Jobbing shops that own a lathe, planer or boring mill often need to grind a deep bore without buying an internal grinder. They need a self-contained electric grinding spindle with a foot that bolts to the machine's slide and carries a wheel well inside the work. The host machine feeds it and supplies the wheel guard and motor starter.

It works in coolant and grit for full shifts, and nobody will lubricate it between overhauls. The user must be able to set it parallel with a dial indicator. It must signal the starter before the motor is damaged by heat.

This is a premium product: accuracy and life come before price. The maker is a machine-tool shop that turns, mills, grinds and winds its own motors. It cannot die-cast, and the volume will not pay for press tools.

| Matter | Target or limit |
|---|---|
| Volume | 200 a year |
| Supply | 230 or 460 V, three-phase, 60 Hz |
| Continuous power at the wheel | at least 0.65 kW |
| Wheel speed | 3,000 to 4,000 rpm |
| Grinding force | 200 N across, 100 N along the axis |
| Stiffness at the wheel | at least 20 N/µm |
| Runout of wheel seat | 0.005 mm at most |
| Smallest bore entered | 85 mm |
| Middle of wheel seat ahead of the thick body | at least 190 mm |
| Width, height, length | 210, 165, 600 mm at most |
| Axis above slide | 85 mm at most |
| Mass | 38 kg at most |
| Existing wheel holders | taper 1:4, 25.4 mm at large end; 44.45 mm from there to the tip; 1/2-13 UNC right-hand thread |
| Slide | six M8 holes, two rows 164 mm apart, 54 mm pitch |
| Services | conduit 1/2-14 NPT; clean air 1/8-27 NPT, 1 bar |

The designer's answer:

**What the wheel asks for**

The wheel sits far out on something slender, so stiffness decides more than strength. At 200 N, the 20 N/µm target allows 10 µm of movement at the wheel, shared by shaft, bearings, nose and body. The drive torque is small: 750 W at about 3,490 rpm (365 rad/s) is 2.1 N·m. Starting torque is higher, by estimate up to 12 N·m.

**Carrying the bearings into the bore**

The simplest layout keeps all bearings in the body and lets a long bare shaft reach forward. A 42 mm shaft overhung 219 mm bends by FL³/3EI = 22 µm at 200 N. That is 9 N/µm before any bearing gives way, so it fails. A thicker shaft would need larger, warmer bearings and seals, and would spin bare inside the work.

Instead, a fixed steel tube carries the front bearings to the wheel. It is 76.2 mm outside, which leaves 4.4 mm all round in an 85 mm bore, and 50 mm inside. Treated as a 219 mm cantilever with I = 1.35 × 10⁶ mm⁴, it bends only 2.5 µm. The shaft then overhangs the first bearing by 50 mm.

The tube is 42CrMo4 steel, shrunk 36 mm deep into a grey iron flange against a shoulder. A spigot and six M5 screws join the flange to the housing.

**Where the motor goes**

A belt from a separate motor is the obvious alternative. A standard 0.75 kW two-pole motor is about 160 mm across. Beside or above even a 76 mm spindle it needs over 230 mm, more than the 210 mm width or 165 mm height allows. A belt ratio would also gain nothing, since two poles at 60 Hz already give 3,600 rpm less slip.

So the rotor sits directly on the shaft. The stator is 114 mm outside, 66 mm in the bore and 90 mm long, with a 0.35 mm air gap. It has 24 slots and the rotor 17 bars; the two numbers share no factor, so the rotor does not cog. Nine leads let the user join the winding's halves for 230 or 460 V. A 120 °C thermostat laced to the rear end turns opens the starter's coil circuit.

Without die casting, the cage is copper bars silver-brazed into two copper rings. Laminations are laser-cut, as press tools are ruled out.

**One fixed pair, one free pair**

Both ends use matched back-to-back pairs of 7006 angular contact bearings, sealed and greased for life. In the nose, two equal spacers 25 mm long put the ball rows 38 mm apart instead of 13 mm, to resist tilting. Taking each pair as one support, the front pair carries 200 × 450/381 = 236 N.

Fixing both pairs endways would be a mistake. If the shaft runs 40 K warmer than the housing, the 381 mm between pairs grows 381 × 11.5 × 10⁻⁶ × 40 = 0.18 mm, which would overload the bearings. The rear outer rings therefore slide in the cover, with 1 mm free behind them.

At each end a screwed disc, the shroud, clamps the inner rings through a seal journal. A ground 30 mm pilot centres it, and two brass-tipped screws lock it. The front cap clamps the front outer rings against the tube's shoulder and so locates the shaft.

**Keeping grit out of the nose**

A rubbing lip alone would run in abrasive slurry. The front shroud therefore flings coolant off, and its groove runs round a tongue on the cap with 0.5 mm gaps. Purge air enters the top of the flange, passes round a groove in the tube's seat and along a 3 mm passage in the tube wall, and leaves mostly through this maze, with a little escaping by the cap's drain hole. The narrowest drilling on its way is 2.5 mm. Behind the maze, a grease-packed lip seal runs on a ceramic-coated journal.

The rear end has the same shroud, lip and journal, but no purge. There a fixed skirt on the cap surrounds the spinning rim.

**Holding the wheel without a key**

The holders have a plain taper, so friction must drive them. The nut at 30 N·m pulls with about 30/(0.2 × 0.0127) = 12 kN. With a friction of 0.12, a mean radius of 10.9 mm and a half angle of 7.1°, the taper holds 0.12 × 12,000 × 0.0109/(sin 7.1° + 0.12 cos 7.1°) = 65 N·m, well above starting torque. Running anticlockwise, seen from the wheel, tightens the nut.

In reverse the nut would rely on its torque alone. Two brass-tipped M4 screws therefore lock it on its thread in both directions. They stand at right angles in its collar, which is 8 mm thick so that they clear the thread's run-out. At 1 N·m beyond the drag of its nylon patch, each presses with 1/(0.2 × 0.004) = 1,250 N. The two tips and the thread opposite them carry 4,270 N together, which holds 0.12 × 4,270 × 0.00635 = 3.3 N·m. A reverse start can turn the holder on its taper only once the nut's pull has fallen to 12 × 12/65 = 2.2 kN, and the holder then drags the nut with about 0.12 × 2,200 × 0.010 = 2.6 N·m.

The shaft is one piece of 42CrMo4, with its taper and bearing seats ground between the same centres. That is the way to 0.005 mm runout.

**Body, foot and heat**

The housing is a GJL-300 grey iron sand casting. The mass limit allows iron, and a pattern and core suit 200 a year. The stator's 57 mm radius plus 16 mm of iron below it sets the axis at 73 mm. The foot is 186 mm wide and takes the slide's six screws. Its straight side is the edge to indicate, and two 5.8 mm holes are reamed with the slide for dowels.

The bores step from 110 to 114 to 116 mm toward the rear. The stator enters from there and stops at a shoulder, and all bores can be ground in one holding. The motor is enclosed, so its heat leaves through casting and foot.

Flange and rear cover are turned from sawn iron blanks. Caps, shrouds, nut, journals and spacers are turned steel, ground where fit or length must be close. Bearings, lip seals, O-rings, thermostat and screws are bought.

**Building it from both ends**

1. Shrink the wound stator into the warm housing, then fit its set screw, the earth screw and the leads.
2. Braze the cage, grind the rotor, shrink it onto the shaft from the rear and balance it.
3. Shrink the tube into the flange and pass both over the shaft's front.
4. Fit the front bearings, spacers, journal, cap and shroud.
5. Guide the rotor into the stator from the front and tighten the flange screws.
6. Fit the rear cover, bearings, journal, cap and shroud. A key reaches the shroud's locking screws through a hole in the skirt.
7. Fit the wheel nut and tighten its two locking screws.

**Check against the brief**

- Volume: met in method; nothing needs a die or press tool.
- Supply: met, 230/460 V.
- Power: to be tested in continuous running; it is rated 0.75 kW, with housing warming estimated at 35 to 45 K.
- Speed: met, about 3,490 rpm loaded and under 3,600 rpm idling.
- Grinding force and stiffness: to be tested; the estimate is 24 N/µm.
- Runout: to be tested on the assembled spindle.
- Bore entered: met, 76.2 mm over tube, cap and shroud.
- Reach: met, 219 mm to the middle of the taper.
- Envelope: met, 186 wide, 145.5 high and 523 mm long.
- Axis height: met, 73 mm.
- Mass: met, 34 kg.
- Holder, slide and service connections: met.
- Setting parallel: the foot's edge serves the indicator, but isn't yet shown to be parallel to the spindle; the housing's drawing needs a limit for that.
- Heat signal: the thermostat gives it; whether it opens soon enough with a stalled rotor is to be tested.
- Coolant, grit and grease life: to be tested.
- Cost: not costed.

Two trade-offs and one hazard remain. Changing the nose bearings means drawing out the whole spindle, and that pair is then renewed. Matched pairs may be up to 0.5 mm under width, so the journals and the front cap's spigot are ground to the measured stack, which costs skilled time. Run in reverse, the wheel nut no longer tightens itself and relies on its torque and its two locking screws. Two swapped supply leads are enough to cause this, and a nut that works loose can let the wheel fly off. This hazard stays open: the buyer must be asked to put a phase-sequence relay in the starter. Before release the lock is to be tested by repeated starts and stops in reverse. It also depends on the user, who must tighten both screws at every change of holder and renew them once their nylon patches no longer grip.

design.py (build123d, millimetres) builds the pieces and their assembly, and ends with product, the parts list, where each made piece names the folder of its shop programs. Its other words: bodies: what moves as one, the first standing still; joins: how the copies of a body hold; joints: a tree, each at 0 in the pose drawn; after: joints that move first; order: each copy with the way it comes from, and how far; show: about six seconds of the product at work; stands: false if it is held, hung or bolted down; mounted: what a wall, door or bench holds; along: threaded on before the wire is fixed; part_of: the larger machine; in_place: wound, tied or threaded where it sits; yearly: how many are made in a year; spec: the ratings, loads, sizes and flows of such a product; harnesses: wires and cables with their ends, holds and runs, cut to length; tolerances: datums, sizes and fits that matter, by piece.

FILE: design.py
"""Foot-mounted motor grinding spindle with extended nose: 0.75 kW, 3600 rpm less slip, 230/460 V, 60 Hz."""
from math import cos, radians, sin, tan

from build123d import *

# Round pieces are built about Z from (diameter, z) profiles, +Y up. Stations (_Y) run rearward from the flange's face.
INCH = 25.4
HEIGHT = 73  # axis above the sole
EDGE = 0.5  # broken edges
POINT = tan(radians(20)) / 2  # length of a 140 degree drill point, in diameters
TIGHT, SHRINK, ROTOR_SHRINK = 0.003, 0.04, 0.035  # interference of the bearing seats, of tube and stator, and of the rotor
EASE = 0.015  # the shaft is so much under size where bearings, journals and the shrouds' pilots slip over it
SNUG, SLIDE = 0.008, 0.02  # play of fixed and of sliding rings
GROUND_PLAY, TURNED_PLAY = 0.025, 0.06  # of spigots
NIP = 0.02  # by which the front cap clamps its outer rings; its spigot is ground to suit them
FITTING = 0.5  # stock on that spigot and on the seal journals' length: a matched pair may be so much under width (ISO 492)

# Threads: diameter, pitch, tap drill
M3, M4, M5, M6 = (3, 0.5, 2.5), (4, 0.7, 3.3), (5, 0.8, 4.2), (6, 1, 5)
NOSE_THREAD = (INCH / 2, INCH / 13, 10.8)  # 1/2-13 UNC
AIR_THREAD = (10.24, INCH / 27, 11 / 32 * INCH)  # 1/8-27 NPT, drawn without its taper
PORT_THREAD = (21.22, INCH / 14, 23 / 32 * INCH)  # 1/2-14 NPT, drawn without its taper
SHROUD_THREAD = (28, 1.5, 26.5)

# Bearings 7006 to ISO 15: a matched pair is fixed in the nose, another floats in the rear cover
BORE, OD, WIDTH, BALL, BALLS = 30, 55, 13, 7.25, 15
SHIELD_AT, SHIELD_T, SHIELD_GAP = 0.4, 0.8, 0.2  # non-contact seals keep each bearing's grease in
SPACER_L, ABUTMENT_D, OUTER_SPACER_BORE = 25, 36, 48
SEAL_BORE, SEAL_D, SEAL_W, SEAL_EDGE = 36, 47, 7, 0.3  # DIN 3760
CERAMIC = 0.15  # coat that brings the journals to the seals' size
CORD, GROOVE_W, GROOVE_DEPTH, GROOVE_AT = 1.5, 2.15, 1.15, 1.5  # O-rings on spigots
RELIEF_W, RELIEF_DEPTH = 2, 0.3  # grinding reliefs

# Housing and rear cover
BARREL_D, BARREL_L = 143, 206
FOOT_W, FOOT_T, FOOT_FROM, FOOT_TO = 186, 21, 1, 153
FOOT_FILLET, FOOT_ROUND, DRAFT = 3, 2, 1
BOLT_X, BOLT_PITCH, BOLT_D, SPOT_D, SPOT_DEPTH, DOWEL_D = 82, 54, 9, 16, 2, 5.8  # M8 socket screws on ISO 7092 washers; dowels are reamed 6 with the slide
PORT_Z, PAD_D, PAD_TOP, PAD_H = 189, 40, 72.5, 5
COVER_D, COVER_T = 140, 6
REGISTER_D, REGISTER_L, COVER_CIRCLE, SINK_D, BOSS_D, BOSS_L = 116, 7, 126, 11.2, 68, 33
EARTH_ANGLE, EARTH_SEAT, EARTH_FLAT, EARTH_W, EARTH_RUN_OUT, LUG_T = -30, 58.2, 20, 12, 32, 0.8  # bare flat for the earth lug
WASHER_D, WASHER_T = 8.8, 1.6  # DIN 7980 under the earth screw

# Flange and tube
FLANGE_D, FLANGE_STEP_D, FLANGE_STEP, FLANGE_T = 134, 140, 19, 38
FLANGE_CIRCLE, SCREWS, SCREW_HOLE, HEAD_HOLE, HEAD_DEPTH = 122, 6, 5.5, 9.5, 5.5
SCREW_TAP = 12
JACK_ANGLE, JACK_TAP, JACK_HOLE = 150, 12, 6.6  # two jacking holes
SPIGOT_D, SPIGOT_L = 110, 8
TUBE_D, TUBE_L = 3 * INCH, 182
TUBE_BORE, SEAT_D, SEAT_L = 50, 72, 36
AIR_Y, AIR_TAP = 9.5, 13  # purge inlet on top of the flange
AIR_D, AIR_R, AIR_GROOVE_W, AIR_GROOVE_DEPTH, AIR_SEAT_D = 3, 32, 4, 4, 7.2

CAP_T, SHROUD_T, GAP = 12, 9.5, 0.5
CAP_SPIGOT, FLOAT = 6, 1  # the rear cap stays clear of its outer rings
CAP_CIRCLE, CAP_SCREWS, CAP_ANGLE, CAP_HOLE, CAP_HEAD_HOLE, CAP_HEAD_DEPTH, CAP_TAP = 66, 4, 45, 4.5, 7.5, 4.5, 10
CHAMBER_D, CHAMBER_FROM, CHAMBER_TO, PLUG_TAP = 42, 3.5, 9.5, 4
TONGUE_BORE, TONGUE_D, TONGUE_H = 46, 53, 2.5  # maze
PIN_CIRCLE, PIN_D, PIN_DEPTH = 63, 5, 5
HUB_L, THREAD_L = 8, 8  # a shroud's hub clamps the journal, and its ground bore centres it on the shaft
SKIRT_D, SKIRT_L = 83, 12  # the rear cap's skirt guards the shroud that spins in it
LOCK_ANGLE, LOCK_Z, LOCK_HOLE, LOCK_HOLE_DEPTH, LOCK_L = 45, 3.7, 4.6, 14, 20

# Nose and wheel nut
TAPER_D, TAPER, TAPER_LAND = INCH, 3 / 12, 1  # 3 in per foot, plain: it drives the wheel holder by friction
NOSE_L, NOSE_THREAD_L, RUN_OUT = 1.75 * INCH, INCH / 2, 3
NUT_AF, NUT_L, COLLAR_D, COLLAR_T = 11 / 16 * INCH, NOSE_THREAD_L + RUN_OUT, 23, 8
NUT_LOCKS, NUT_LOCK_Z, NUT_LOCK_L = (0, 90), 5, 5  # screws that lock the nut on its thread, clear of the run-out
BODY_D = 42  # shaft
CENTRE_D, CENTRE_MOUTH, CENTRE_DEPTH = 2.5, 5.3, 5  # DIN 332 A
TAIL_CIRCLE = 18  # a pin wrench in the tail holds the shaft against the nuts

# Two-pole induction motor
STATOR_D, STATOR_BORE, STACK_L, STACK_Y, AIR_GAP = 114, 66, 90, 98, 0.35
SLOTS, SLOT_FROM, SLOT_TO, TOOTH_W, SLOT_MOUTH = 24, 34, 45, 3.7, 2.2
COIL_D, COIL_BORE, COIL_L = 104, 67.5, 24
LEAD_R, LEAD_ANGLE, LACING_ANGLE, SLEEVE_ANGLE = 43, 170, 125, 30
THERMOSTAT_D, THERMOSTAT_T, THERMOSTAT_ANGLE = 9, 5, 235
ROTOR_BORE, BARS, BAR_D, BAR_CIRCLE = 36, 17, 6, 56.5  # bars and slots share no factor, so the rotor does not cog
BAR_HOLE, BAR_SLIT = 6.1, 1
END_RING_D, END_RING_BORE, END_RING_T = 64.5, 44, 7

# What follows from the sizes
ROTOR_D = STATOR_BORE - 2 * AIR_GAP
JOURNAL_D, JOURNAL_L = SEAL_BORE - 2 * CERAMIC, GAP + CAP_T + CAP_SPIGOT - HUB_L
SHROUD_L, BAR_L = SHROUD_T + HUB_L, STACK_L + 2 * END_RING_T
TAPER_L = NOSE_L - NOSE_THREAD_L - RUN_OUT
VENT_Z = (CHAMBER_FROM + CHAMBER_TO) / 2
CAP_Y = -TUBE_L - CAP_T
FACE_Y = CAP_Y - GAP - SHROUD_T
GAUGE_Y = FACE_Y - TAPER_LAND
NUT_Y = GAUGE_Y - TAPER_L
TIP_Y = GAUGE_Y - NOSE_L
WHEEL_Y = GAUGE_Y - TAPER_L / 2
FRONT_Y = -TUBE_L + CAP_SPIGOT
SHOULDER_Y = FRONT_Y + 2 * WIDTH + SPACER_L
BACK_Y = FLANGE_T + BARREL_L + COVER_T
REAR_Y = BACK_Y - CAP_SPIGOT - 2 * WIDTH
END_Y = BACK_Y + CAP_T + GAP + SHROUD_T
PORT_Y, LEAD_Y = FLANGE_T + PORT_Z, STACK_Y + STACK_L + COIL_L
FOOT_MID = (FOOT_FROM + FOOT_TO) / 2
BOLTS = [(side * BOLT_X, FOOT_MID + k * BOLT_PITCH) for side in (-1, 1) for k in (-1, 0, 1)]
DOWELS = [(side * BOLT_X, FOOT_MID + BOLT_PITCH / 2) for side in (-1, 1)]


def corner(d, z, way, size=EDGE):
    """Chamfer of an outside diameter that begins (way 1) or ends (way -1) at z."""
    return [(d - 2 * size, z), (d, z + way * size)][::way]


def mouth(d, z, way, size=EDGE, length=None):
    """Chamfer of a bore that begins (way 1) or ends (way -1) at z."""
    return [(d + 2 * size, z), (d, z + way * (length or size))][::way]


def groove(d, z, width=RELIEF_W, depth=RELIEF_DEPTH):
    """Section of a groove in the diameter d; in a bore the depth is negative."""
    return [(d, z), (d - 2 * depth, z), (d - 2 * depth, z + width), (d, z + width)]


def o_ring_groove(d, shoulder):
    return groove(d, shoulder + GROOVE_AT, GROOVE_W, GROOVE_DEPTH)


def turned(outside, inside=(), grooves=()):
    with BuildPart() as body:
        with BuildSketch(Plane.XZ):
            Polygon(*[(d / 2, z) for d, z in [*outside, *inside[::-1]]], align=None)
            for section in grooves:
                Polygon(*[(d / 2, z) for d, z in section], align=None, mode=Mode.SUBTRACT)
        revolve(axis=Axis.Z)
    return body.part


def drilled(*steps):
    """A hole along +Z in steps of (diameter, depth), which ends in the drill's point."""
    starts = [0, *(depth for _, depth in steps)]
    walls = [point for (d, depth), start in zip(steps, starts) for point in ((d, start), (d, depth))]
    return turned([(0, 0), *walls, (0, starts[-1] + POINT * steps[-1][0])])


def core_depth(thread, depth):
    return round(depth + 3 * thread[1] + 0.5)


def tapped(thread, depth):
    return drilled((thread[0], depth), (thread[2], core_depth(thread, depth)))


def radial(radius, angle, z):
    """A place on a rim, +Z toward the axis."""
    return Rot(0, 0, angle) * Pos(radius, 0, z) * Rot(0, -90, 0)


def back(z):
    """A face at z, +Z into the piece."""
    return Pos(0, 0, z) * Rot(180, 0, 0)


STACK_Z = STACK_Y - FLANGE_T
STACK_MID = STACK_Z + STACK_L / 2
EARTH = radial(EARTH_SEAT, EARTH_ANGLE, PORT_Z)
HOUSING_INSIDE = [*mouth(SPIGOT_D, 0, 1, length=1), (SPIGOT_D, STACK_Z), (STATOR_D, STACK_Z), (STATOR_D, STACK_Z + STACK_L),
                  (REGISTER_D, STACK_Z + STACK_L + 3), *mouth(REGISTER_D, BARREL_L, -1, length=1)]


def casting(stock=0):
    """The housing's outside, parted at x = 0, with stock on ends, sole, foot edges and pad."""
    half, wall, ledge, sole = FOOT_W / 2 + stock, BARREL_D / 2, FOOT_T - HEIGHT, -HEIGHT - stock
    lean, fall = half * tan(radians(DRAFT)), (half - wall) * tan(radians(DRAFT))
    with BuildPart() as body:
        with BuildSketch() as section:
            Polygon((0, sole), (half, sole), (half, ledge - fall), (wall, ledge), (wall, 0), (0, 0), align=None)
            fillet(section.vertices().sort_by_distance((wall, ledge))[0], FOOT_FILLET)
            mirror(about=Plane.YZ)
        extrude(amount=FOOT_TO)
        with BuildSketch(Plane.XZ):
            Polygon((0, FOOT_FROM), (half, FOOT_FROM + lean), (half, FOOT_TO - lean), (0, FOOT_TO), align=None)
            mirror(about=Plane.YZ)
        extrude(amount=-sole, mode=Mode.INTERSECT)
        fillet([e for e in body.edges() if ledge - 1 < e.center().Y < -1 and abs(e.center().Z - FOOT_MID) > 1], FOOT_ROUND)
        with BuildSketch(Plane.XY.offset(-stock)):
            Circle(wall)
        extrude(amount=BARREL_L + 2 * stock)
        with BuildSketch(Plane.XZ.offset(PAD_H - PAD_TOP)):  # conduit pad
            SlotCenterPoint((0, BARREL_L), (0, PORT_Z), PAD_D)
        extrude(amount=-PAD_H - stock, taper=45)
        split(bisect_by=Plane.XY.offset(BARREL_L + stock), keep=Keep.BOTTOM)
    return body.part


def make_housing():
    with BuildPart() as housing:
        add(casting())
        add(turned([(0, 0), *HOUSING_INSIDE, (0, BARREL_L)]), mode=Mode.SUBTRACT)
        for face, circle in (Pos(), FLANGE_CIRCLE), (back(BARREL_L), COVER_CIRCLE):
            with Locations(face), PolarLocations(circle / 2, SCREWS):
                add(tapped(M5, SCREW_TAP), mode=Mode.SUBTRACT)
        with Locations(Plane.XZ.offset(HEIGHT - FOOT_T - FOOT_FILLET)):
            with Locations(*BOLTS):
                add(drilled((SPOT_D, FOOT_FILLET + SPOT_DEPTH), (BOLT_D, HEIGHT)), mode=Mode.SUBTRACT)
            with Locations(*DOWELS):
                add(drilled((DOWEL_D, HEIGHT)), mode=Mode.SUBTRACT)
        with Locations(radial(PAD_TOP, 90, PORT_Z)):  # conduit port
            add(drilled((PORT_THREAD[0], PAD_TOP)), mode=Mode.SUBTRACT)
        with BuildSketch(Plane.XY.offset(PORT_Z)), PolarLocations(EARTH_SEAT - EARTH_RUN_OUT / 2, 1, EARTH_ANGLE):
            SlotCenterToCenter(EARTH_FLAT, EARTH_RUN_OUT, rotation=90)
        extrude(amount=EARTH_W / 2, both=True, mode=Mode.SUBTRACT)
        with Locations(radial(HEIGHT, EARTH_ANGLE, PORT_Z)):  # for the earth screw
            add(drilled((M5[0], HEIGHT)), mode=Mode.SUBTRACT)
        with Locations(radial(HEIGHT, -90, STACK_MID)):  # for the stator's set screw
            add(drilled((M5[0], HEIGHT)), mode=Mode.SUBTRACT)
    return housing.part


COVER_WEB = COVER_T + REGISTER_L
COVER_OUTSIDE = [*corner(COVER_D, 0, 1), *corner(COVER_D, COVER_T, -1), (REGISTER_D - GROUND_PLAY, COVER_T), *corner(REGISTER_D - GROUND_PLAY, COVER_WEB, -1),
                 (BOSS_D + 12, COVER_WEB), (BOSS_D, COVER_WEB + 6), *corner(BOSS_D, BOSS_L, -1)]
COVER_INSIDE = [*mouth(OD + SLIDE, 0, 1, length=1), *mouth(OD + SLIDE, BOSS_L, -1)]
COVER_GROOVE = o_ring_groove(REGISTER_D, COVER_T)


def make_rear_cover():
    with BuildPart() as cover:
        add(turned(COVER_OUTSIDE, COVER_INSIDE, [COVER_GROOVE]))
        with Locations(back(0)), PolarLocations(COVER_CIRCLE / 2, SCREWS):
            CounterSinkHole(SCREW_HOLE / 2, SINK_D / 2, counter_sink_angle=90)
        with PolarLocations(CAP_CIRCLE / 2, CAP_SCREWS, CAP_ANGLE):
            add(tapped(M4, CAP_TAP), mode=Mode.SUBTRACT)
    return cover.part


SPIGOT_Y = FLANGE_T + SPIGOT_L
FLANGE_RIM = [*corner(FLANGE_D, 0, 1), (FLANGE_D, FLANGE_STEP), *corner(FLANGE_STEP_D, FLANGE_STEP, 1)]
FLANGE_BACK = [*corner(FLANGE_STEP_D, FLANGE_T, -1, 1), (SPIGOT_D - GROUND_PLAY, FLANGE_T), *corner(SPIGOT_D - GROUND_PLAY, SPIGOT_Y, -1)]
FLANGE_INSIDE = [*mouth(SEAT_D, 0, 1), *mouth(SEAT_D, SPIGOT_Y, -1)]
FLANGE_GROOVE = o_ring_groove(SPIGOT_D, FLANGE_T)


def make_flange():
    with BuildPart() as flange:
        add(turned(FLANGE_RIM + FLANGE_BACK, FLANGE_INSIDE, [FLANGE_GROOVE]))
        with PolarLocations(FLANGE_CIRCLE / 2, SCREWS):
            add(drilled((HEAD_HOLE, HEAD_DEPTH), (SCREW_HOLE, FLANGE_T)), mode=Mode.SUBTRACT)
        with PolarLocations(FLANGE_CIRCLE / 2, 2, JACK_ANGLE):
            add(drilled((M6[0], JACK_TAP), (JACK_HOLE, FLANGE_T)), mode=Mode.SUBTRACT)
        with Locations(radial(FLANGE_D / 2, 90, AIR_Y)):
            add([tapped(AIR_THREAD, AIR_TAP), drilled((AIR_D, FLANGE_D / 2))], mode=Mode.SUBTRACT)
    return flange.part


TUBE_OUTSIDE = [*corner(TUBE_D, -TUBE_L, 1), *corner(TUBE_D, 0, -1), (SEAT_D + SHRINK, 0), (SEAT_D + SHRINK, SEAT_L - 2), (SEAT_D - 1, SEAT_L)]
TUBE_FRONT_BORE = [*mouth(OD + SNUG, -TUBE_L, 1, length=1), (OD + SNUG, SHOULDER_Y - NIP), (TUBE_BORE, SHOULDER_Y - NIP)]
TUBE_REAR_BORE = mouth(TUBE_BORE, SEAT_L, -1)
TUBE_RELIEF = groove(SEAT_D + SHRINK, 0)
TUBE_BORE_RELIEF = groove(OD + SNUG, SHOULDER_Y - NIP - RELIEF_W, depth=-RELIEF_DEPTH)
AIR_GROOVE = groove(SEAT_D + SHRINK, AIR_Y - AIR_GROOVE_W / 2, AIR_GROOVE_W, AIR_GROOVE_DEPTH)
AIR_L = TUBE_L + AIR_Y


def make_tube():
    with BuildPart() as tube:
        add(turned(TUBE_OUTSIDE, TUBE_FRONT_BORE + TUBE_REAR_BORE, [TUBE_RELIEF, TUBE_BORE_RELIEF, AIR_GROOVE]))
        with Locations((0, 0, -TUBE_L)), PolarLocations(CAP_CIRCLE / 2, CAP_SCREWS, CAP_ANGLE):
            add(tapped(M4, CAP_TAP), mode=Mode.SUBTRACT)
        with Locations((AIR_R, 0, -TUBE_L)):  # purge passage from the air groove along the wall
            add(drilled((AIR_D, AIR_L)), mode=Mode.SUBTRACT)
    return tube.part


THROAT_D, SKIRT_BORE = SEAL_BORE + 2 * GAP, TUBE_D + 2 * GAP
TONGUE = [(TONGUE_D, -TONGUE_H), (TONGUE_D, 0), *corner(TUBE_D, 0, 1)], [(TONGUE_BORE, -TONGUE_H), (TONGUE_BORE, 0), (THROAT_D, 0)]
SKIRT = corner(SKIRT_D, -SKIRT_L, 1), [*mouth(SKIRT_BORE, -SKIRT_L, 1), (SKIRT_BORE, 0), (THROAT_D, 0)]
CAP_GROOVE = o_ring_groove(OD, CAP_T)
KEYHOLE_Z = LOCK_Z - SHROUD_T - GAP


def cap_back(d, spigot):
    """Outside and inside of a cap toward its bearings."""
    end = CAP_T + spigot
    return ([*corner(d, CAP_T, -1), (OD - TURNED_PLAY, CAP_T), *corner(OD - TURNED_PLAY, end, -1)],
            [(THROAT_D, CHAMBER_FROM), (CHAMBER_D, CHAMBER_FROM), (CHAMBER_D, CHAMBER_TO), (SEAL_D, CHAMBER_TO),
             *mouth(SEAL_D, end, -1, SEAL_EDGE, 0.8)])


def seal_cap(face, recess, spigot):
    d = face[-1][0]
    outside, inside = cap_back(d, spigot)
    with BuildPart() as cap:
        add(turned(face + outside, recess + inside, [CAP_GROOVE]))
        with PolarLocations(CAP_CIRCLE / 2, CAP_SCREWS, CAP_ANGLE):
            add(drilled((CAP_HEAD_HOLE, CAP_HEAD_DEPTH), (CAP_HOLE, CAP_T)), mode=Mode.SUBTRACT)
        with Locations(radial(d / 2, -90, VENT_Z)):  # drains the chamber behind the maze
            add(drilled((M3[2], d / 2)), mode=Mode.SUBTRACT)
    return cap.part


def make_front_cap():
    with BuildPart() as cap:
        add(seal_cap(*TONGUE, CAP_SPIGOT))
        with Locations(Pos(AIR_R, 0) * back(CAP_T)):  # purge air from the tube into the chamber
            add(drilled((AIR_SEAT_D, GROOVE_DEPTH), (AIR_D, CAP_T - VENT_Z)), mode=Mode.SUBTRACT)
        with Locations(radial(TUBE_D / 2, 0, VENT_Z)):
            add(drilled((M3[0], PLUG_TAP), (M3[2], TUBE_D / 2)), mode=Mode.SUBTRACT)
    return cap.part


def make_rear_cap():
    with BuildPart() as cap:
        add(seal_cap(*SKIRT, CAP_SPIGOT - FLOAT))
        with Locations(radial(SKIRT_D / 2, -90, KEYHOLE_Z)):  # drains the skirt, and lets a key reach the locking screws
            add(drilled((LOCK_HOLE, SKIRT_D / 2)), mode=Mode.SUBTRACT)
    return cap.part


def ring(d, bore, length, edge=EDGE):
    """Outside and inside of a plain ring."""
    return [*corner(d, 0, 1, edge), *corner(d, length, -1, edge)], [*mouth(bore, 0, 1, edge), *mouth(bore, length, -1, edge)]


SHROUD_OUTSIDE = [*corner(TUBE_D, 0, 1), *corner(TUBE_D, SHROUD_T, -1), (SEAL_BORE, SHROUD_T), *corner(SEAL_BORE, SHROUD_L, -1, SEAL_EDGE)]
SHROUD_INSIDE = [*mouth(SHROUD_THREAD[0], 0, 1), (SHROUD_THREAD[0], THREAD_L), (BORE, THREAD_L), *mouth(BORE, SHROUD_L, -1, SEAL_EDGE)]
PILOT_RELIEF = groove(BORE, THREAD_L, depth=-RELIEF_DEPTH)
MAZE = groove(TONGUE_D + 2 * GAP, SHROUD_T - TONGUE_H, TONGUE_H, (TONGUE_D - TONGUE_BORE) / 2 + 2 * GAP)
INNER_SPACER = ring(ABUTMENT_D, BORE + SLIDE, SPACER_L)
OUTER_SPACER = ring(OD - 2 * SLIDE, OUTER_SPACER_BORE, SPACER_L)
JOURNAL = ring(JOURNAL_D, BORE, JOURNAL_L, SEAL_EDGE)  # the seal goes on back first, and so needs no long lead-in


def make_shroud():
    with BuildPart() as shroud:
        add(turned(SHROUD_OUTSIDE, SHROUD_INSIDE, [MAZE, PILOT_RELIEF]))
        with PolarLocations(PIN_CIRCLE / 2, 2):  # for a pin wrench
            add(drilled((PIN_D, PIN_DEPTH)), mode=Mode.SUBTRACT)
        with Locations(*[radial(TUBE_D / 2, LOCK_ANGLE + turn, LOCK_Z) for turn in (0, 180)]):
            add(drilled((LOCK_HOLE, LOCK_HOLE_DEPTH), (M4[0], TUBE_D / 3)), mode=Mode.SUBTRACT)
    return shroud.part


def make_inner_spacer():
    return turned(*INNER_SPACER)


def make_outer_spacer():
    return turned(*OUTER_SPACER)


def make_seal_journal():
    return turned(*JOURNAL)


# Shaft threads and ground seats: diameter, (pitch,) from, to
SHAFT_THREADS = [(*NOSE_THREAD[:2], TIP_Y, NUT_Y - RUN_OUT), (*SHROUD_THREAD[:2], FACE_Y, FACE_Y + THREAD_L),
                 (*SHROUD_THREAD[:2], END_Y - THREAD_L, END_Y)]
SHAFT_SEATS = [(BORE + TIGHT, FACE_Y + THREAD_L + RUN_OUT, SHOULDER_Y), (ROTOR_BORE + ROTOR_SHRINK, STACK_Y, STACK_Y + STACK_L),
               (BORE + TIGHT, REAR_Y, END_Y - THREAD_L - RUN_OUT)]
CENTRE = [*mouth(CENTRE_D, 0, 1, (CENTRE_MOUTH - CENTRE_D) / 2, (CENTRE_MOUTH - CENTRE_D) * cos(radians(30))),
          (CENTRE_D, CENTRE_DEPTH), (0, CENTRE_DEPTH + POINT * CENTRE_D)]
CENTRES = [[(d, end + way * z) for d, z in CENTRE] for end, way in ((TIP_Y, 1), (END_Y, -1))]
SHAFT_TAPER = [(TAPER_D - TAPER * TAPER_L, NUT_Y), (TAPER_D, GAUGE_Y)]


def shaft_profile(stock=0):
    """From tip to tail, with stock on what is ground."""
    def thread(d, pitch, start, end, way=1):
        tip, root = (start, end)[::way]
        core = d - 1.3 * pitch
        return [(core, tip), (d, tip + way * (d - core) / 2), (d, root), (core, root), (core, root + way * RUN_OUT)][::way]

    def seat(d, start, end, rim, way, *steps):
        """From its free end to its shoulder; at each step an eased length meets a tight one."""
        free, shoulder = (start, end)[::way]
        neck, face = shoulder - way * RELIEF_W, shoulder - way * stock / 3
        sizes = [BORE - EASE, d] * len(steps) or [d]
        lands = [(size + stock, z) for size, *span in zip(sizes, [free + way * EDGE, *steps], [*steps, neck]) for z in span]
        return [(d - RELIEF_DEPTH, free), *lands, (d - 2 * RELIEF_DEPTH, neck), (d - 2 * RELIEF_DEPTH, face), *corner(rim, face, way, 0.3)[::way]][::way]

    return [*thread(*SHAFT_THREADS[0]), *[(d + stock, z) for d, z in SHAFT_TAPER], (TAPER_D - 1, GAUGE_Y), (TAPER_D - 1, FACE_Y),
            *thread(*SHAFT_THREADS[1]), *seat(*SHAFT_SEATS[0], ABUTMENT_D, 1, FRONT_Y, FRONT_Y + WIDTH, SHOULDER_Y - WIDTH),
            (ABUTMENT_D, SHOULDER_Y + 2), (BODY_D, SHOULDER_Y + 5), *seat(*SHAFT_SEATS[1], BODY_D, -1), (ROTOR_BORE - EDGE, STACK_Y + STACK_L + 1),
            *seat(*SHAFT_SEATS[2], ROTOR_BORE - EDGE, -1, REAR_Y + 2 * WIDTH), *thread(*SHAFT_THREADS[2], -1)]


def make_shaft():
    with BuildPart() as shaft:
        add(turned([*CENTRES[0][::-1], *shaft_profile(), *CENTRES[1]]))
        with Locations(back(END_Y)), PolarLocations(TAIL_CIRCLE / 2, 2):
            add(drilled((PIN_D, PIN_DEPTH)), mode=Mode.SUBTRACT)
    return shaft.part


NUT_OUTSIDE = [*corner(COLLAR_D, 0, 1), *corner(COLLAR_D, COLLAR_T, -1), (NUT_AF + 3, COLLAR_T), (NUT_AF + 3, NUT_L - 1), (NUT_AF - EDGE, NUT_L)]


def make_wheel_nut():
    with BuildPart() as nut:
        add(turned(NUT_OUTSIDE, [(NOSE_THREAD[0], 0), (NOSE_THREAD[0], NUT_L)]))
        with BuildSketch(Plane.XY.offset(COLLAR_T)):
            Circle(COLLAR_D / 2)
            RegularPolygon(NUT_AF / 2, 6, major_radius=False, mode=Mode.SUBTRACT)
        extrude(amount=NUT_L, mode=Mode.SUBTRACT)
        with Locations(*[radial(COLLAR_D / 2, angle, NUT_LOCK_Z) for angle in NUT_LOCKS]):
            add(drilled((M4[0], COLLAR_D / 2)), mode=Mode.SUBTRACT)
    return nut.part


def slots():
    """The stator's slots, between teeth of even width."""
    half = [(r, r * tan(radians(180 / SLOTS)) - TOOTH_W / 2) for r in (SLOT_TO, SLOT_FROM)]
    with BuildSketch() as sketch:
        with PolarLocations(0, SLOTS):
            Polygon(*half, *[(r, -w) for r, w in half[::-1]], align=None)
        fillet(sketch.vertices(), 1.2)
    return sketch.sketch


def make_stator_core(stock=0):
    with BuildPart() as core:
        with BuildSketch():
            Circle((STATOR_D + SHRINK + stock) / 2)
            Circle((STATOR_BORE - stock) / 2, mode=Mode.SUBTRACT)
            add(slots(), mode=Mode.SUBTRACT)
            with PolarLocations(STATOR_BORE / 2, SLOTS):
                Rectangle(4, SLOT_MOUTH, mode=Mode.SUBTRACT)
        extrude(amount=STACK_L)
    return core.part


def make_winding():
    # Coil sides and end turns; slot liners and lacing lie within this room
    with BuildPart() as winding:
        with BuildSketch(Plane.XZ):
            with Locations(((COIL_D + COIL_BORE) / 4, -COIL_L / 2 - 1), ((COIL_D + COIL_BORE) / 4, STACK_L + COIL_L / 2 + 1)):
                RectangleRounded((COIL_D - COIL_BORE) / 2, COIL_L - 2, 4)
        revolve(axis=Axis.Z)
        with BuildSketch(Plane.XY.offset(-COIL_L / 2)):
            add(slots())
        extrude(amount=STACK_L + COIL_L)
    return winding.part


def make_rotor_core(stock=0):
    with BuildPart() as core:
        with BuildSketch():
            Circle((ROTOR_D + stock) / 2)
            Circle((ROTOR_BORE - stock) / 2, mode=Mode.SUBTRACT)
            with PolarLocations(BAR_CIRCLE / 2, BARS):
                Circle(BAR_HOLE / 2, mode=Mode.SUBTRACT)
                Rectangle(BAR_HOLE, BAR_SLIT, align=(Align.MIN, Align.CENTER), mode=Mode.SUBTRACT)
        extrude(amount=STACK_L)
    return core.part


END_RING = ring(END_RING_D, END_RING_BORE, END_RING_T, 0.2)


def make_rotor_bar():
    with BuildPart() as bar:
        with BuildSketch():
            Circle(BAR_D / 2)
        extrude(amount=BAR_L)
    return bar.part


def make_end_ring():
    with BuildPart() as end_ring:
        add(turned(*END_RING))
        with PolarLocations(BAR_CIRCLE / 2, BARS):
            Hole(BAR_HOLE / 2)
    return end_ring.part


# Bought parts
BALL_CIRCLE = (BORE + OD) / 2
INNER_RING_D = BALL_CIRCLE - 0.6 * BALL


def make_outer_ring():
    """With its two seals; the ring's thick face lies on z = 0."""
    high, low = BALL_CIRCLE + 0.4 * BALL, BALL_CIRCLE + 0.94 * BALL
    with BuildPart() as outer:
        add(turned(ring(OD, BORE, WIDTH, 1)[0], [(high, 0), (high, WIDTH / 2), (low, WIDTH / 2), (low, WIDTH)]))
        with Locations((0, 0, WIDTH / 2)):
            Torus(BALL_CIRCLE / 2, 0.52 * BALL, mode=Mode.SUBTRACT)
        with BuildSketch(Plane.XY.offset(SHIELD_AT), Plane.XY.offset(WIDTH - SHIELD_AT - SHIELD_T)):
            Circle(low / 2 + SHIELD_T)
            Circle(INNER_RING_D / 2 + SHIELD_GAP, mode=Mode.SUBTRACT)
        extrude(amount=SHIELD_T)
    return outer.part


def make_inner_ring():
    with BuildPart() as inner:
        add(turned([(INNER_RING_D, 0), (INNER_RING_D, WIDTH)], ring(OD, BORE, WIDTH, 1)[1]))
        add(turned(groove(BALL_CIRCLE + 0.24 * BALL, 0.15 * WIDTH, 0.7 * WIDTH, 0.24 * BALL)))  # cage
        with Locations((0, 0, WIDTH / 2)), PolarLocations(BALL_CIRCLE / 2, BALLS):
            Sphere(BALL / 2)
    return inner.part


def make_thermostat():
    return turned([(0, 0), (THERMOSTAT_D, 0), *corner(THERMOSTAT_D, THERMOSTAT_T, -1, 1), (0, THERMOSTAT_T)])


def make_lip_seal():
    """Its back lies on z = 0. It is packed with grease, and its lip faces the maze, so that coolant presses it shut."""
    # The lip runs on the ceramic, and is drawn down to the steel under it
    section = [(0.93, 0), (1, 0.1), (1, 0.9), (0.93, 1), (0.72, 1), (0.72, 0.28), (0.35, 0.28), (0.35, 0.55), (0.48, 0.6),
               (0.48, 0.8), (0.27, 0.95), (0, 0.72), (0.24, 0.28), (0.26, 0)]
    return turned([(JOURNAL_D + across * (SEAL_D - JOURNAL_D), along * SEAL_W) for across, along in section])


def make_o_ring(bore):
    with BuildPart() as o_ring:
        Torus((bore + CORD) / 2, CORD / 2)
    return o_ring.part


def make_earth_washer():
    with BuildPart() as washer:
        add(turned(groove(WASHER_D, 0, WASHER_T, WASHER_T)))
        with Locations(Pos(WASHER_D / 2, 0, WASHER_T / 2) * Rot(30, 0, 0)):
            Box(WASHER_D / 2, 0.3, 4 * WASHER_T, mode=Mode.SUBTRACT)
    return washer.part


def socket_screw(profile, key, depth):
    """A screw that points along -Z, with a hexagon socket in its top."""
    with BuildPart() as screw:
        add(turned([(0, profile[0][1]), *profile, (0, profile[-1][1])]))
        with BuildSketch(Plane.XY.offset(profile[-1][1])):
            RegularPolygon(key / 2, 6, major_radius=False)
        extrude(amount=-depth, mode=Mode.SUBTRACT)
    return screw.part


def make_cap_screw(d, length):
    head = 1.5 * d + 1
    return socket_screw([*corner(d, -length, 1), (d, 0), (head, 0), *corner(head, d, -1, 0.4)], d - 1, 0.55 * d)


def make_cover_screw():
    return socket_screw([*corner(5, -16, 1), (5, -3.1), (SINK_D, 0)], 3, 2.2)


def make_set_screw(d, length, key):
    return socket_screw([*corner(d, -length, 1, 0.4), (d, 0)], key, 0.4 * length)


def on_axis(y, way=1):
    """A place on the spindle's axis, +Z rearward (way 1) or forward (way -1)."""
    return Plane((0, y, HEIGHT), x_dir=(-way, 0, 0), z_dir=(0, way, 0)).location


def screws_at(place, z, circle, count, start=0):
    return [place * spot * back(z) for spot in PolarLocations(circle / 2, count, start)]


FRONT_CAP, REAR_CAP = on_axis(CAP_Y), on_axis(BACK_Y + CAP_T, -1)
SHROUDS = [on_axis(FACE_Y), on_axis(END_Y, -1)]
HOUSING, COVER, STACK = on_axis(FLANGE_T), on_axis(BACK_Y, -1), on_axis(STACK_Y)
END_BEARINGS = [on_axis(FRONT_Y + WIDTH, -1), on_axis(SHOULDER_Y - WIDTH), on_axis(REAR_Y + WIDTH, -1), on_axis(REAR_Y + WIDTH)]  # back to back
O_RING_Z = GROOVE_AT + GROOVE_W / 2

if __name__ == "__main__":
    end_outer, end_inner, bar, end_ring = make_outer_ring(), make_inner_ring(), make_rotor_bar(), make_end_ring()
    shroud, journal, seal, cap_ring = make_shroud(), make_seal_journal(), make_lip_seal(), make_o_ring(OD - 2 * CORD)
    flange_screw, cap_screw, cover_screw, lock_screw = make_cap_screw(5, 40), make_cap_screw(4, 16), make_cover_screw(), make_set_screw(4, LOCK_L, 2)
    caps = FRONT_CAP, REAR_CAP
    nut_screw = make_set_screw(4, NUT_LOCK_L, 2)
    assembly = Compound(children=[
        HOUSING * make_housing(),  # Housing-1
        on_axis(0) * make_flange(),  # Flange-1
        on_axis(0) * make_tube(),  # Tube-1
        COVER * make_rear_cover(),  # Rear cover-1
        FRONT_CAP * make_front_cap(),  # Front cap-1
        REAR_CAP * make_rear_cap(),  # Rear cap-1
        on_axis(0) * make_shaft(),  # Shaft-1
        on_axis(NUT_Y, -1) * make_wheel_nut(),  # Wheel nut-1
        *[place * shroud for place in SHROUDS],  # Shroud
        *[place * Pos(0, 0, SHROUD_L) * journal for place in SHROUDS],  # Seal journal
        on_axis(FRONT_Y + WIDTH) * make_inner_spacer(),  # Inner spacer-1
        on_axis(FRONT_Y + WIDTH) * make_outer_spacer(),  # Outer spacer-1
        STACK * make_stator_core(),  # Stator core-1
        STACK * make_winding(),  # Winding-1
        on_axis(LEAD_Y) * Rot(0, 0, 180 - THERMOSTAT_ANGLE) * Pos(LEAD_R, 0) * make_thermostat(),  # Thermostat-1
        STACK * make_rotor_core(),  # Rotor core-1
        *[STACK * spot * Pos(0, 0, -END_RING_T) * bar for spot in PolarLocations(BAR_CIRCLE / 2, BARS)],  # Rotor bar
        *[STACK * Pos(0, 0, z) * end_ring for z in (-END_RING_T, STACK_L)],  # End ring
        *[place * end_outer for place in END_BEARINGS],  # End bearing outer ring
        *[place * end_inner for place in END_BEARINGS],  # End bearing inner ring
        *[place * back(CHAMBER_TO + SEAL_W) * seal for place in caps],  # Lip seal
        *[place * Pos(0, 0, CAP_T + O_RING_Z) * cap_ring for place in caps],  # Cap O-ring
        on_axis(FLANGE_T + O_RING_Z) * make_o_ring(SPIGOT_D - 2 * CORD),  # Flange O-ring-1
        COVER * Pos(0, 0, COVER_T + O_RING_Z) * make_o_ring(REGISTER_D - 2 * CORD),  # Cover O-ring-1
        FRONT_CAP * Pos(AIR_R, 0, CAP_T - GROOVE_DEPTH / 2) * make_o_ring(4),  # Passage O-ring-1
        FRONT_CAP * radial(TUBE_D / 2, 0, VENT_Z) * back(0.2) * make_set_screw(3, 3, 1.5),  # Passage plug-1
        on_axis(0) * radial(FLANGE_D / 2, 90, AIR_Y) * back(0.2) * make_set_screw(AIR_THREAD[0], 8, 4.8),  # Inlet plug-1
        *[place * flange_screw for place in screws_at(on_axis(0), HEAD_DEPTH, FLANGE_CIRCLE, SCREWS)],  # Flange screw
        *[place * cover_screw for place in screws_at(COVER, 0, COVER_CIRCLE, SCREWS)],  # Cover screw
        *[place * cap_screw for cap in caps for place in screws_at(cap, CAP_HEAD_DEPTH, CAP_CIRCLE, CAP_SCREWS, CAP_ANGLE)],  # Cap screw
        *[place * radial(SHROUD_THREAD[0] / 2, LOCK_ANGLE + turn, LOCK_Z) * back(-LOCK_L) * lock_screw for place in SHROUDS for turn in (0, 180)],  # Locking screw
        *[on_axis(NUT_Y, -1) * radial(NOSE_THREAD[0] / 2, angle, NUT_LOCK_Z) * back(-NUT_LOCK_L) * nut_screw for angle in NUT_LOCKS],  # Nut screw
        HOUSING * EARTH * Pos(0, 0, LUG_T) * make_earth_washer(),  # Earth washer-1
        HOUSING * EARTH * Pos(0, 0, LUG_T + WASHER_T) * make_cap_screw(5, 10),  # Earth screw-1
        HOUSING * radial(STATOR_D / 2, -90, STACK_MID) * back(-12) * make_set_screw(5, 12, 2.5),  # Stator screw-1
    ])


def made(folder, material, finish, *threads):
    return {"folder": folder, "material": material, "finish": finish, **({"threads": threads} if threads else {})}


def listed(d, pitch, start, end, male=True):
    return {"male": male, "d": d, "pitch": pitch, "from": [0, 0, start], "to": [0, 0, end]}


def copies(name, last, first=1):
    return [f"{name}-{n}" for n in range(first, last + 1)]


def bearing(kind, n):
    return [f"{kind} bearing outer ring-{n}", f"{kind} bearing inner ring-{n}"]


def put(names, way, travel):
    return {"put": [names] if isinstance(names, str) else names, "from": way, "travel": travel}


def band(d, z, under, over):
    """Limits of the diameter d at z."""
    return {"at": [0, 0, z], "d": d, "size": [under, over]}


def on_coil(angle, off=0, radius=LEAD_R):
    """A point behind the rear end turns."""
    return [radius * cos(radians(angle)), LEAD_Y + off, HEIGHT + radius * sin(radians(angle))]


def round_coil(angle, off=0):
    """The way round the end turns, and off them."""
    return [sin(radians(angle)), off, -cos(radians(angle))]


AHEAD, BEHIND, ABOVE, BELOW = [0, -1, 0], [0, 1, 0], [0, 0, 1], [0, 0, -1]
LOCK_WAYS = [[x * cos(radians(LOCK_ANGLE)), 0, z * sin(radians(LOCK_ANGLE))] for x, z in ((-1, 1), (1, -1), (1, 1), (-1, -1))]
IRON, ALLOY, LAMINATION, PAINT = "cast iron GJL-300", "alloy steel 42CrMo4", "electrical steel M400-50A", "#e2e2e4 paint"
EARTH_AT, TAIL_Z = 180 - EARTH_ANGLE, HEIGHT + PAD_TOP - 3
EARTH_WAY = [-cos(radians(EARTH_AT)), 0, -sin(radians(EARTH_AT))]
END_BEARING = {"bought": "angular contact bearing 7006, 30 x 55 x 13, 15 deg, P4, 2RZ sealed, greased for life, of a matched DB pair, preload 57 N",
               "material": "bearing steel 100Cr6", "finish": "ground steel"}
LEADS = [f"T{n}" for n in range(1, 10)]  # the winding's halves are joined for 230 or 460 V in the user's conduit box

product = {
    "name": "Foot-mounted motor grinding spindle",
    "yearly": 200,
    "pieces": {
        "Housing": made("housing", IRON, PAINT),  # sole, foot edges and fitting faces stay bare
        "Flange": made("flange", IRON, PAINT),
        "Rear cover": made("rear_cover", IRON, PAINT),
        "Tube": made("tube", ALLOY, "ground steel"),
        "Front cap": made("front_cap", ALLOY, "steel"),
        "Rear cap": made("rear_cap", ALLOY, "steel"),
        "Shaft": made("shaft", ALLOY, "ground steel", *[listed(*thread) for thread in SHAFT_THREADS]),
        "Shroud": made("shroud", ALLOY, "ground steel", listed(*SHROUD_THREAD[:2], 0, THREAD_L, False)),
        "Wheel nut": made("wheel_nut", ALLOY, "blackened steel", listed(*NOSE_THREAD[:2], 0, NUT_L, False)),
        "Seal journal": made("seal_journal", ALLOY, "ground steel"),  # its outside is ceramic
        "Inner spacer": made("inner_spacer", ALLOY, "ground steel"),
        "Outer spacer": made("outer_spacer", ALLOY, "ground steel"),
        "Stator core": made("stator_core", LAMINATION, "steel"),
        "Winding": made("winding", "copper winding", "copper"),
        "Rotor core": made("rotor_core", LAMINATION, "steel"),
        "Rotor bar": made("rotor_bar", "copper ETP", "copper"),
        "End ring": made("end_ring", "copper ETP", "copper"),
        "End bearing outer ring": {**END_BEARING, "grams": 50},
        "End bearing inner ring": {**END_BEARING, "grams": 61},
        "Thermostat": {"bought": "winding thermostat 120 C, opens when hot, 250 V 2.5 A, insulated, 9 x 5", "material": "PBT-GF30",
                       "finish": "white plastic", "grams": 2},
        "Lip seal": {"bought": "rotary shaft seal 36 x 47 x 7, type A, FKM", "material": "rubber FKM", "finish": "black rubber", "grams": 12},
        "Cap O-ring": {"bought": "ORING 52x1.5", "material": "rubber NBR"},
        "Flange O-ring": {"bought": "ORING 107x1.5", "material": "rubber NBR"},
        "Cover O-ring": {"bought": "ORING 113x1.5", "material": "rubber NBR"},
        "Passage O-ring": {"bought": "ORING 4x1.5", "material": "rubber NBR"},
        "Passage plug": {"bought": "ISO4026 M3x3"},
        "Inlet plug": {"bought": "flush pipe plug 1/8-27 NPT, hexagon socket", "material": "mild steel S235", "finish": PAINT,
                       "grams": 4, "threads": [listed(*AIR_THREAD[:2], 0, -8)]},  # taken out to connect the purge air
        "Flange screw": {"bought": "ISO4762 M5x40", "finish": PAINT},  # screws and plug are painted on their heads only
        "Cover screw": {"bought": "ISO10642 M5x16", "finish": PAINT},
        "Cap screw": {"bought": "ISO4762 M4x16"},
        "Locking screw": {"bought": "set screw with brass tip M4 x 20, socket 2", "material": ALLOY, "finish": "blackened steel",
                          "grams": 1.5, "threads": [listed(*M4[:2], 0, -LOCK_L)]},  # drawn in one with its tip
        "Nut screw": {"bought": "set screw with brass tip and nylon patch M4 x 5, socket 2", "material": ALLOY, "finish": "blackened steel",
                      "grams": 0.35, "threads": [listed(*M4[:2], 0, -NUT_LOCK_L)]},
        "Earth screw": {"bought": "ISO4762 M5x10"},
        "Earth washer": {"bought": "spring lock washer M5, DIN 7980, square section, 5.1 x 8.8 x 1.6", "material": "spring steel",
                         "finish": "zinc steel", "grams": 0.42},
        "Stator screw": {"bought": "ISO4026 M5x12"},
    },
    "tolerances": {  # the size-coded bearings are matched to their seats; the shrink fits stay tight in H6 bores
        "Shaft": {"datums": [[0, (BORE + ABUTMENT_D) / 4, SHOULDER_Y], [0, (ROTOR_BORE + ROTOR_SHRINK) / 2, STACK_Y + STACK_L / 2]],
                  "features": [*[band(BORE + TIGHT, y + WIDTH / 2, -0.003, 0.003) for y in (FRONT_Y, SHOULDER_Y - WIDTH, REAR_Y)],
                               band(ROTOR_BORE + ROTOR_SHRINK, STACK_Y + STACK_L / 2, 0, 0.016)]},
        "Tube": {"datums": [[0, (TUBE_BORE + OD) / 4, SHOULDER_Y - NIP], [0, (SEAT_D + SHRINK) / 2, SEAT_L / 2]],
                 "features": [band(OD + SNUG, FRONT_Y + WIDTH, -0.008, 0), *[band(SEAT_D + SHRINK, y / 2, 0, 0.019) for y in (AIR_Y, SEAT_L)]]},
        "Stator core": {"datums": [[0, (STATOR_D + SHRINK) / 2, STACK_L / 2]],
                        "features": [band(STATOR_D + SHRINK, STACK_L / 2, 0, 0.022)]},
    },
    "bodies": {
        "frame": ["Housing-1"],
        "shaft": ["Shaft-1", "Wheel nut-1", *copies("Nut screw", 2), "Inner spacer-1", "Rotor core-1", *copies("Rotor bar", BARS), *copies("End ring", 2),
                  *copies("Shroud", 2), *copies("Seal journal", 2), *copies("Locking screw", 4), *copies("End bearing inner ring", 4)],
    },
    "joins": [
        ["Tube-1", "Flange-1", "press"], ["Stator core-1", "Housing-1", "press"], ["Rotor core-1", "Shaft-1", "press"],  # shrunk with heat
        ["Winding-1", "Stator core-1", "glue"],  # wedged and varnished in its slots
        ["Thermostat-1", "Winding-1", "glue"],  # laced to the end turns and varnished with them
        *[[bar, end, "solder"] for bar in copies("Rotor bar", BARS) for end in copies("End ring", 2)],  # silver-brazed by torch
        ["Lip seal-1", "Front cap-1", "press"], ["Lip seal-2", "Rear cap-1", "press"],
        ["Stator screw-1", "Housing-1", "glue"], ["Earth screw-1", "Housing-1", "glue"], ["Passage plug-1", "Front cap-1", "glue"],  # thread glue locks and seals
        *[[f"Locking screw-{n}", f"Shroud-{(n + 1) // 2}", "glue"] for n in range(1, 5)],  # thread glue that a key undoes
        *[[screw, "Wheel nut-1", "glue"] for screw in copies("Nut screw", 2)],  # by the nylon patch on its thread, which a key undoes
    ],
    "joints": [{"name": "spindle", "type": "hinge", "on": "frame", "moves": "shaft", "at": [0, 0, HEIGHT], "axis": AHEAD}],  # the way that tightens the wheel nut
    "order": [
        {"put": ["Housing-1"]},
        {"group": "stator", "steps": [{"put": ["Stator core-1"]}, {"put": ["Winding-1"], "in_place": "wound"}, put("Thermostat-1", BEHIND, 10)]},
        put("@stator", BEHIND, 180), put("Stator screw-1", BELOW, 20),
        put("Earth washer-1", EARTH_WAY, 20), put("Earth screw-1", EARTH_WAY, 20),  # with the lug, by the open rear end
        {"group": "quill", "steps": [
            {"put": ["Flange-1"]}, put("Tube-1", AHEAD, 45), put("Flange O-ring-1", BEHIND, 40), put("Inlet plug-1", ABOVE, 15)]},
        {"group": "front seal", "steps": [
            {"put": ["Front cap-1"]}, put(["Lip seal-1", "Cap O-ring-1", "Passage O-ring-1"], BEHIND, 15), put("Passage plug-1", [-1, 0, 0], 10)]},
        {"group": "rotor", "steps": [
            {"put": ["Rotor core-1"]}, put(copies("Rotor bar", BARS), BEHIND, 110), put("End ring-1", AHEAD, 15), put("End ring-2", BEHIND, 15)]},
        {"group": "spindle", "steps": [
            {"put": ["Shaft-1"]}, put("@rotor", BEHIND, 190),
            # The tube's nose is warmed with the bearings, which are pushed home by their inner rings
            put("@quill", AHEAD, 330), put(bearing("End", 2), AHEAD, 130), put(["Inner spacer-1", "Outer spacer-1"], AHEAD, 120),
            put(bearing("End", 1), AHEAD, 95), put("Seal journal-1", AHEAD, 80), put("@front seal", AHEAD, 80),
            put(copies("Cap screw", 4), AHEAD, 25), put("Shroud-1", AHEAD, 60),
            put("Locking screw-1", LOCK_WAYS[0], 30), put("Locking screw-2", LOCK_WAYS[1], 30)]},
        put("@spindle", AHEAD, 240), put(copies("Flange screw", SCREWS), AHEAD, 50),
        {"group": "cover", "steps": [{"put": ["Rear cover-1"]}, put("Cover O-ring-1", AHEAD, 35)]},
        put("@cover", BEHIND, 60), put(copies("Cover screw", SCREWS), BEHIND, 20),
        put(bearing("End", 3), BEHIND, 60), put(bearing("End", 4), BEHIND, 50), put("Seal journal-2", BEHIND, 35),
        {"group": "rear seal", "steps": [{"put": ["Rear cap-1"]}, put(["Lip seal-2", "Cap O-ring-2"], AHEAD, 15)]},
        put("@rear seal", BEHIND, 35), put(copies("Cap screw", 8, 5), BEHIND, 35),
        {"group": "rear shroud", "steps": [{"put": ["Shroud-2"]}, put("Locking screw-3", LOCK_WAYS[2], 30), put("Locking screw-4", LOCK_WAYS[3], 30)]},
        put("@rear shroud", BEHIND, 25),  # its screws are then tightened in turn, through the hole in the skirt
        put("Wheel nut-1", AHEAD, 20), put("Nut screw-1", [1, 0, 0], 15), put("Nut screw-2", ABOVE, 15),
    ],
    "harnesses": [{
        "name": "Motor leads", "after": "Earth screw-1",  # fuses and an overload relay (1.5 A at 460 V) are in the host machine's starter
        "ends": {
            "winding": {"on": "Winding-1", "by": "lead", "at": on_coil(LEAD_ANGLE), "out": round_coil(LEAD_ANGLE, 1)},
            "thermostat": {"on": "Thermostat-1", "by": "lead", "at": on_coil(THERMOSTAT_ANGLE - 6, 3), "out": round_coil(THERMOSTAT_ANGLE, 0.3)},
            "earth": {"on": "Earth screw-1", "by": "ring M5", "at": on_coil(EARTH_AT, PORT_Y - LEAD_Y, EARTH_SEAT), "out": round_coil(EARTH_AT),
                      "row": EARTH_WAY},
            "supply": {"by": "open", "at": [0, PORT_Y, TAIL_Z], "out": BELOW,  # the user's conduit seals the port and takes the pull
                       "pins": {str(n): [4 * cos(radians(30 * n)), PORT_Y + 4 * sin(radians(30 * n)), TAIL_Z] for n in range(1, 13)}},
        },
        # The leads are laced to the end turns and varnished with them
        "holds": {"lacing": {"by": "tape", "on": "Winding-1", "at": on_coil(LACING_ANGLE, 5), "along": round_coil(LACING_ANGLE)},
                  "sleeve end": {"at": on_coil(SLEEVE_ANGLE, 5), "along": round_coil(SLEEVE_ANGLE)}},
        # The tails are shipped folded in behind the winding; drawn out, they reach 200 past the port, in which the sleeve then lies
        "runs": [["winding", 37, "lacing"], {"via": ["thermostat", 78, on_coil(200, 5), on_coil(LEAD_ANGLE, 10), "lacing"], "dressed": True},
                 {"via": ["earth", 67, on_coil(LEAD_ANGLE, 15, 50), "lacing"], "dressed": True},
                 {"via": ["lacing", 75, on_coil(95, 5), on_coil(60, 5), "sleeve end"], "cover": "sleeve"},
                 {"via": ["sleeve end", 186, on_coil(0, 5), on_coil(-35, 5), on_coil(-35, 19, 50), *[on_coil(angle, 19, 50) for angle in (0, 30, 60)],
                          on_coil(90, 15, 46), "supply"], "dressed": True}],
        "wires": [*[[net, f"winding.{n}", f"supply.{n}", "AWG18 black PTFE 600 V", 1.5] for n, net in enumerate(LEADS, 1)],
                  ["PE", "earth.1", "supply.10", "AWG18 green-yellow PTFE 600 V"],
                  *[[f"P{n}", f"thermostat.{n}", f"supply.{10 + n}", "AWG22 white PTFE 600 V", 0.5] for n in (1, 2)]],  # to the starter's coil
    }],
    "show": [{"move": {"spindle": 360}, "seconds": 1.5}, {"move": {"spindle": 2880}, "seconds": 4.5, "steady": True}],
    "stands": False,  # bolted down in use, though it stands on its foot
    "mounted": ["Housing-1"],
    "part_of": "grinding machine",
    "spec": {
        "volts": 460, "watts": 750, "size": [FOOT_W, BACK_Y + CAP_T + SKIRT_L - TIP_Y, HEIGHT + PAD_TOP], "grams": 34000,
        "mates": [["Shaft-1", "wheel taper 1 in, 3 in per foot"], ["Shaft-1", "1/2-13"], ["Flange-1", "1/8 NPT"], ["Housing-1", "1/2 NPT"],
                  ["Housing-1", "foot for six bolts, 164 across, 54 apart"]],
        "loads": [{"on": "Shaft-1", "newtons": 200, "way": [1, 0, 0], "at": [0, WHEEL_Y, HEIGHT]},
                  {"on": "Shaft-1", "newtons": 100, "way": BEHIND, "at": [0, WHEEL_Y, HEIGHT]}, {"joint": "spindle", "newton_metres": 2.1}],
        "flows": [{"of": "air", "bar": 1, "in": [0, AIR_Y, HEIGHT + FLANGE_D / 2 - AIR_TAP - 1],
                   "out": [0, CAP_Y + VENT_Z, HEIGHT - (CHAMBER_D + SEAL_BORE) / 4]}],  # the chamber; the air leaves through the maze
    },
}
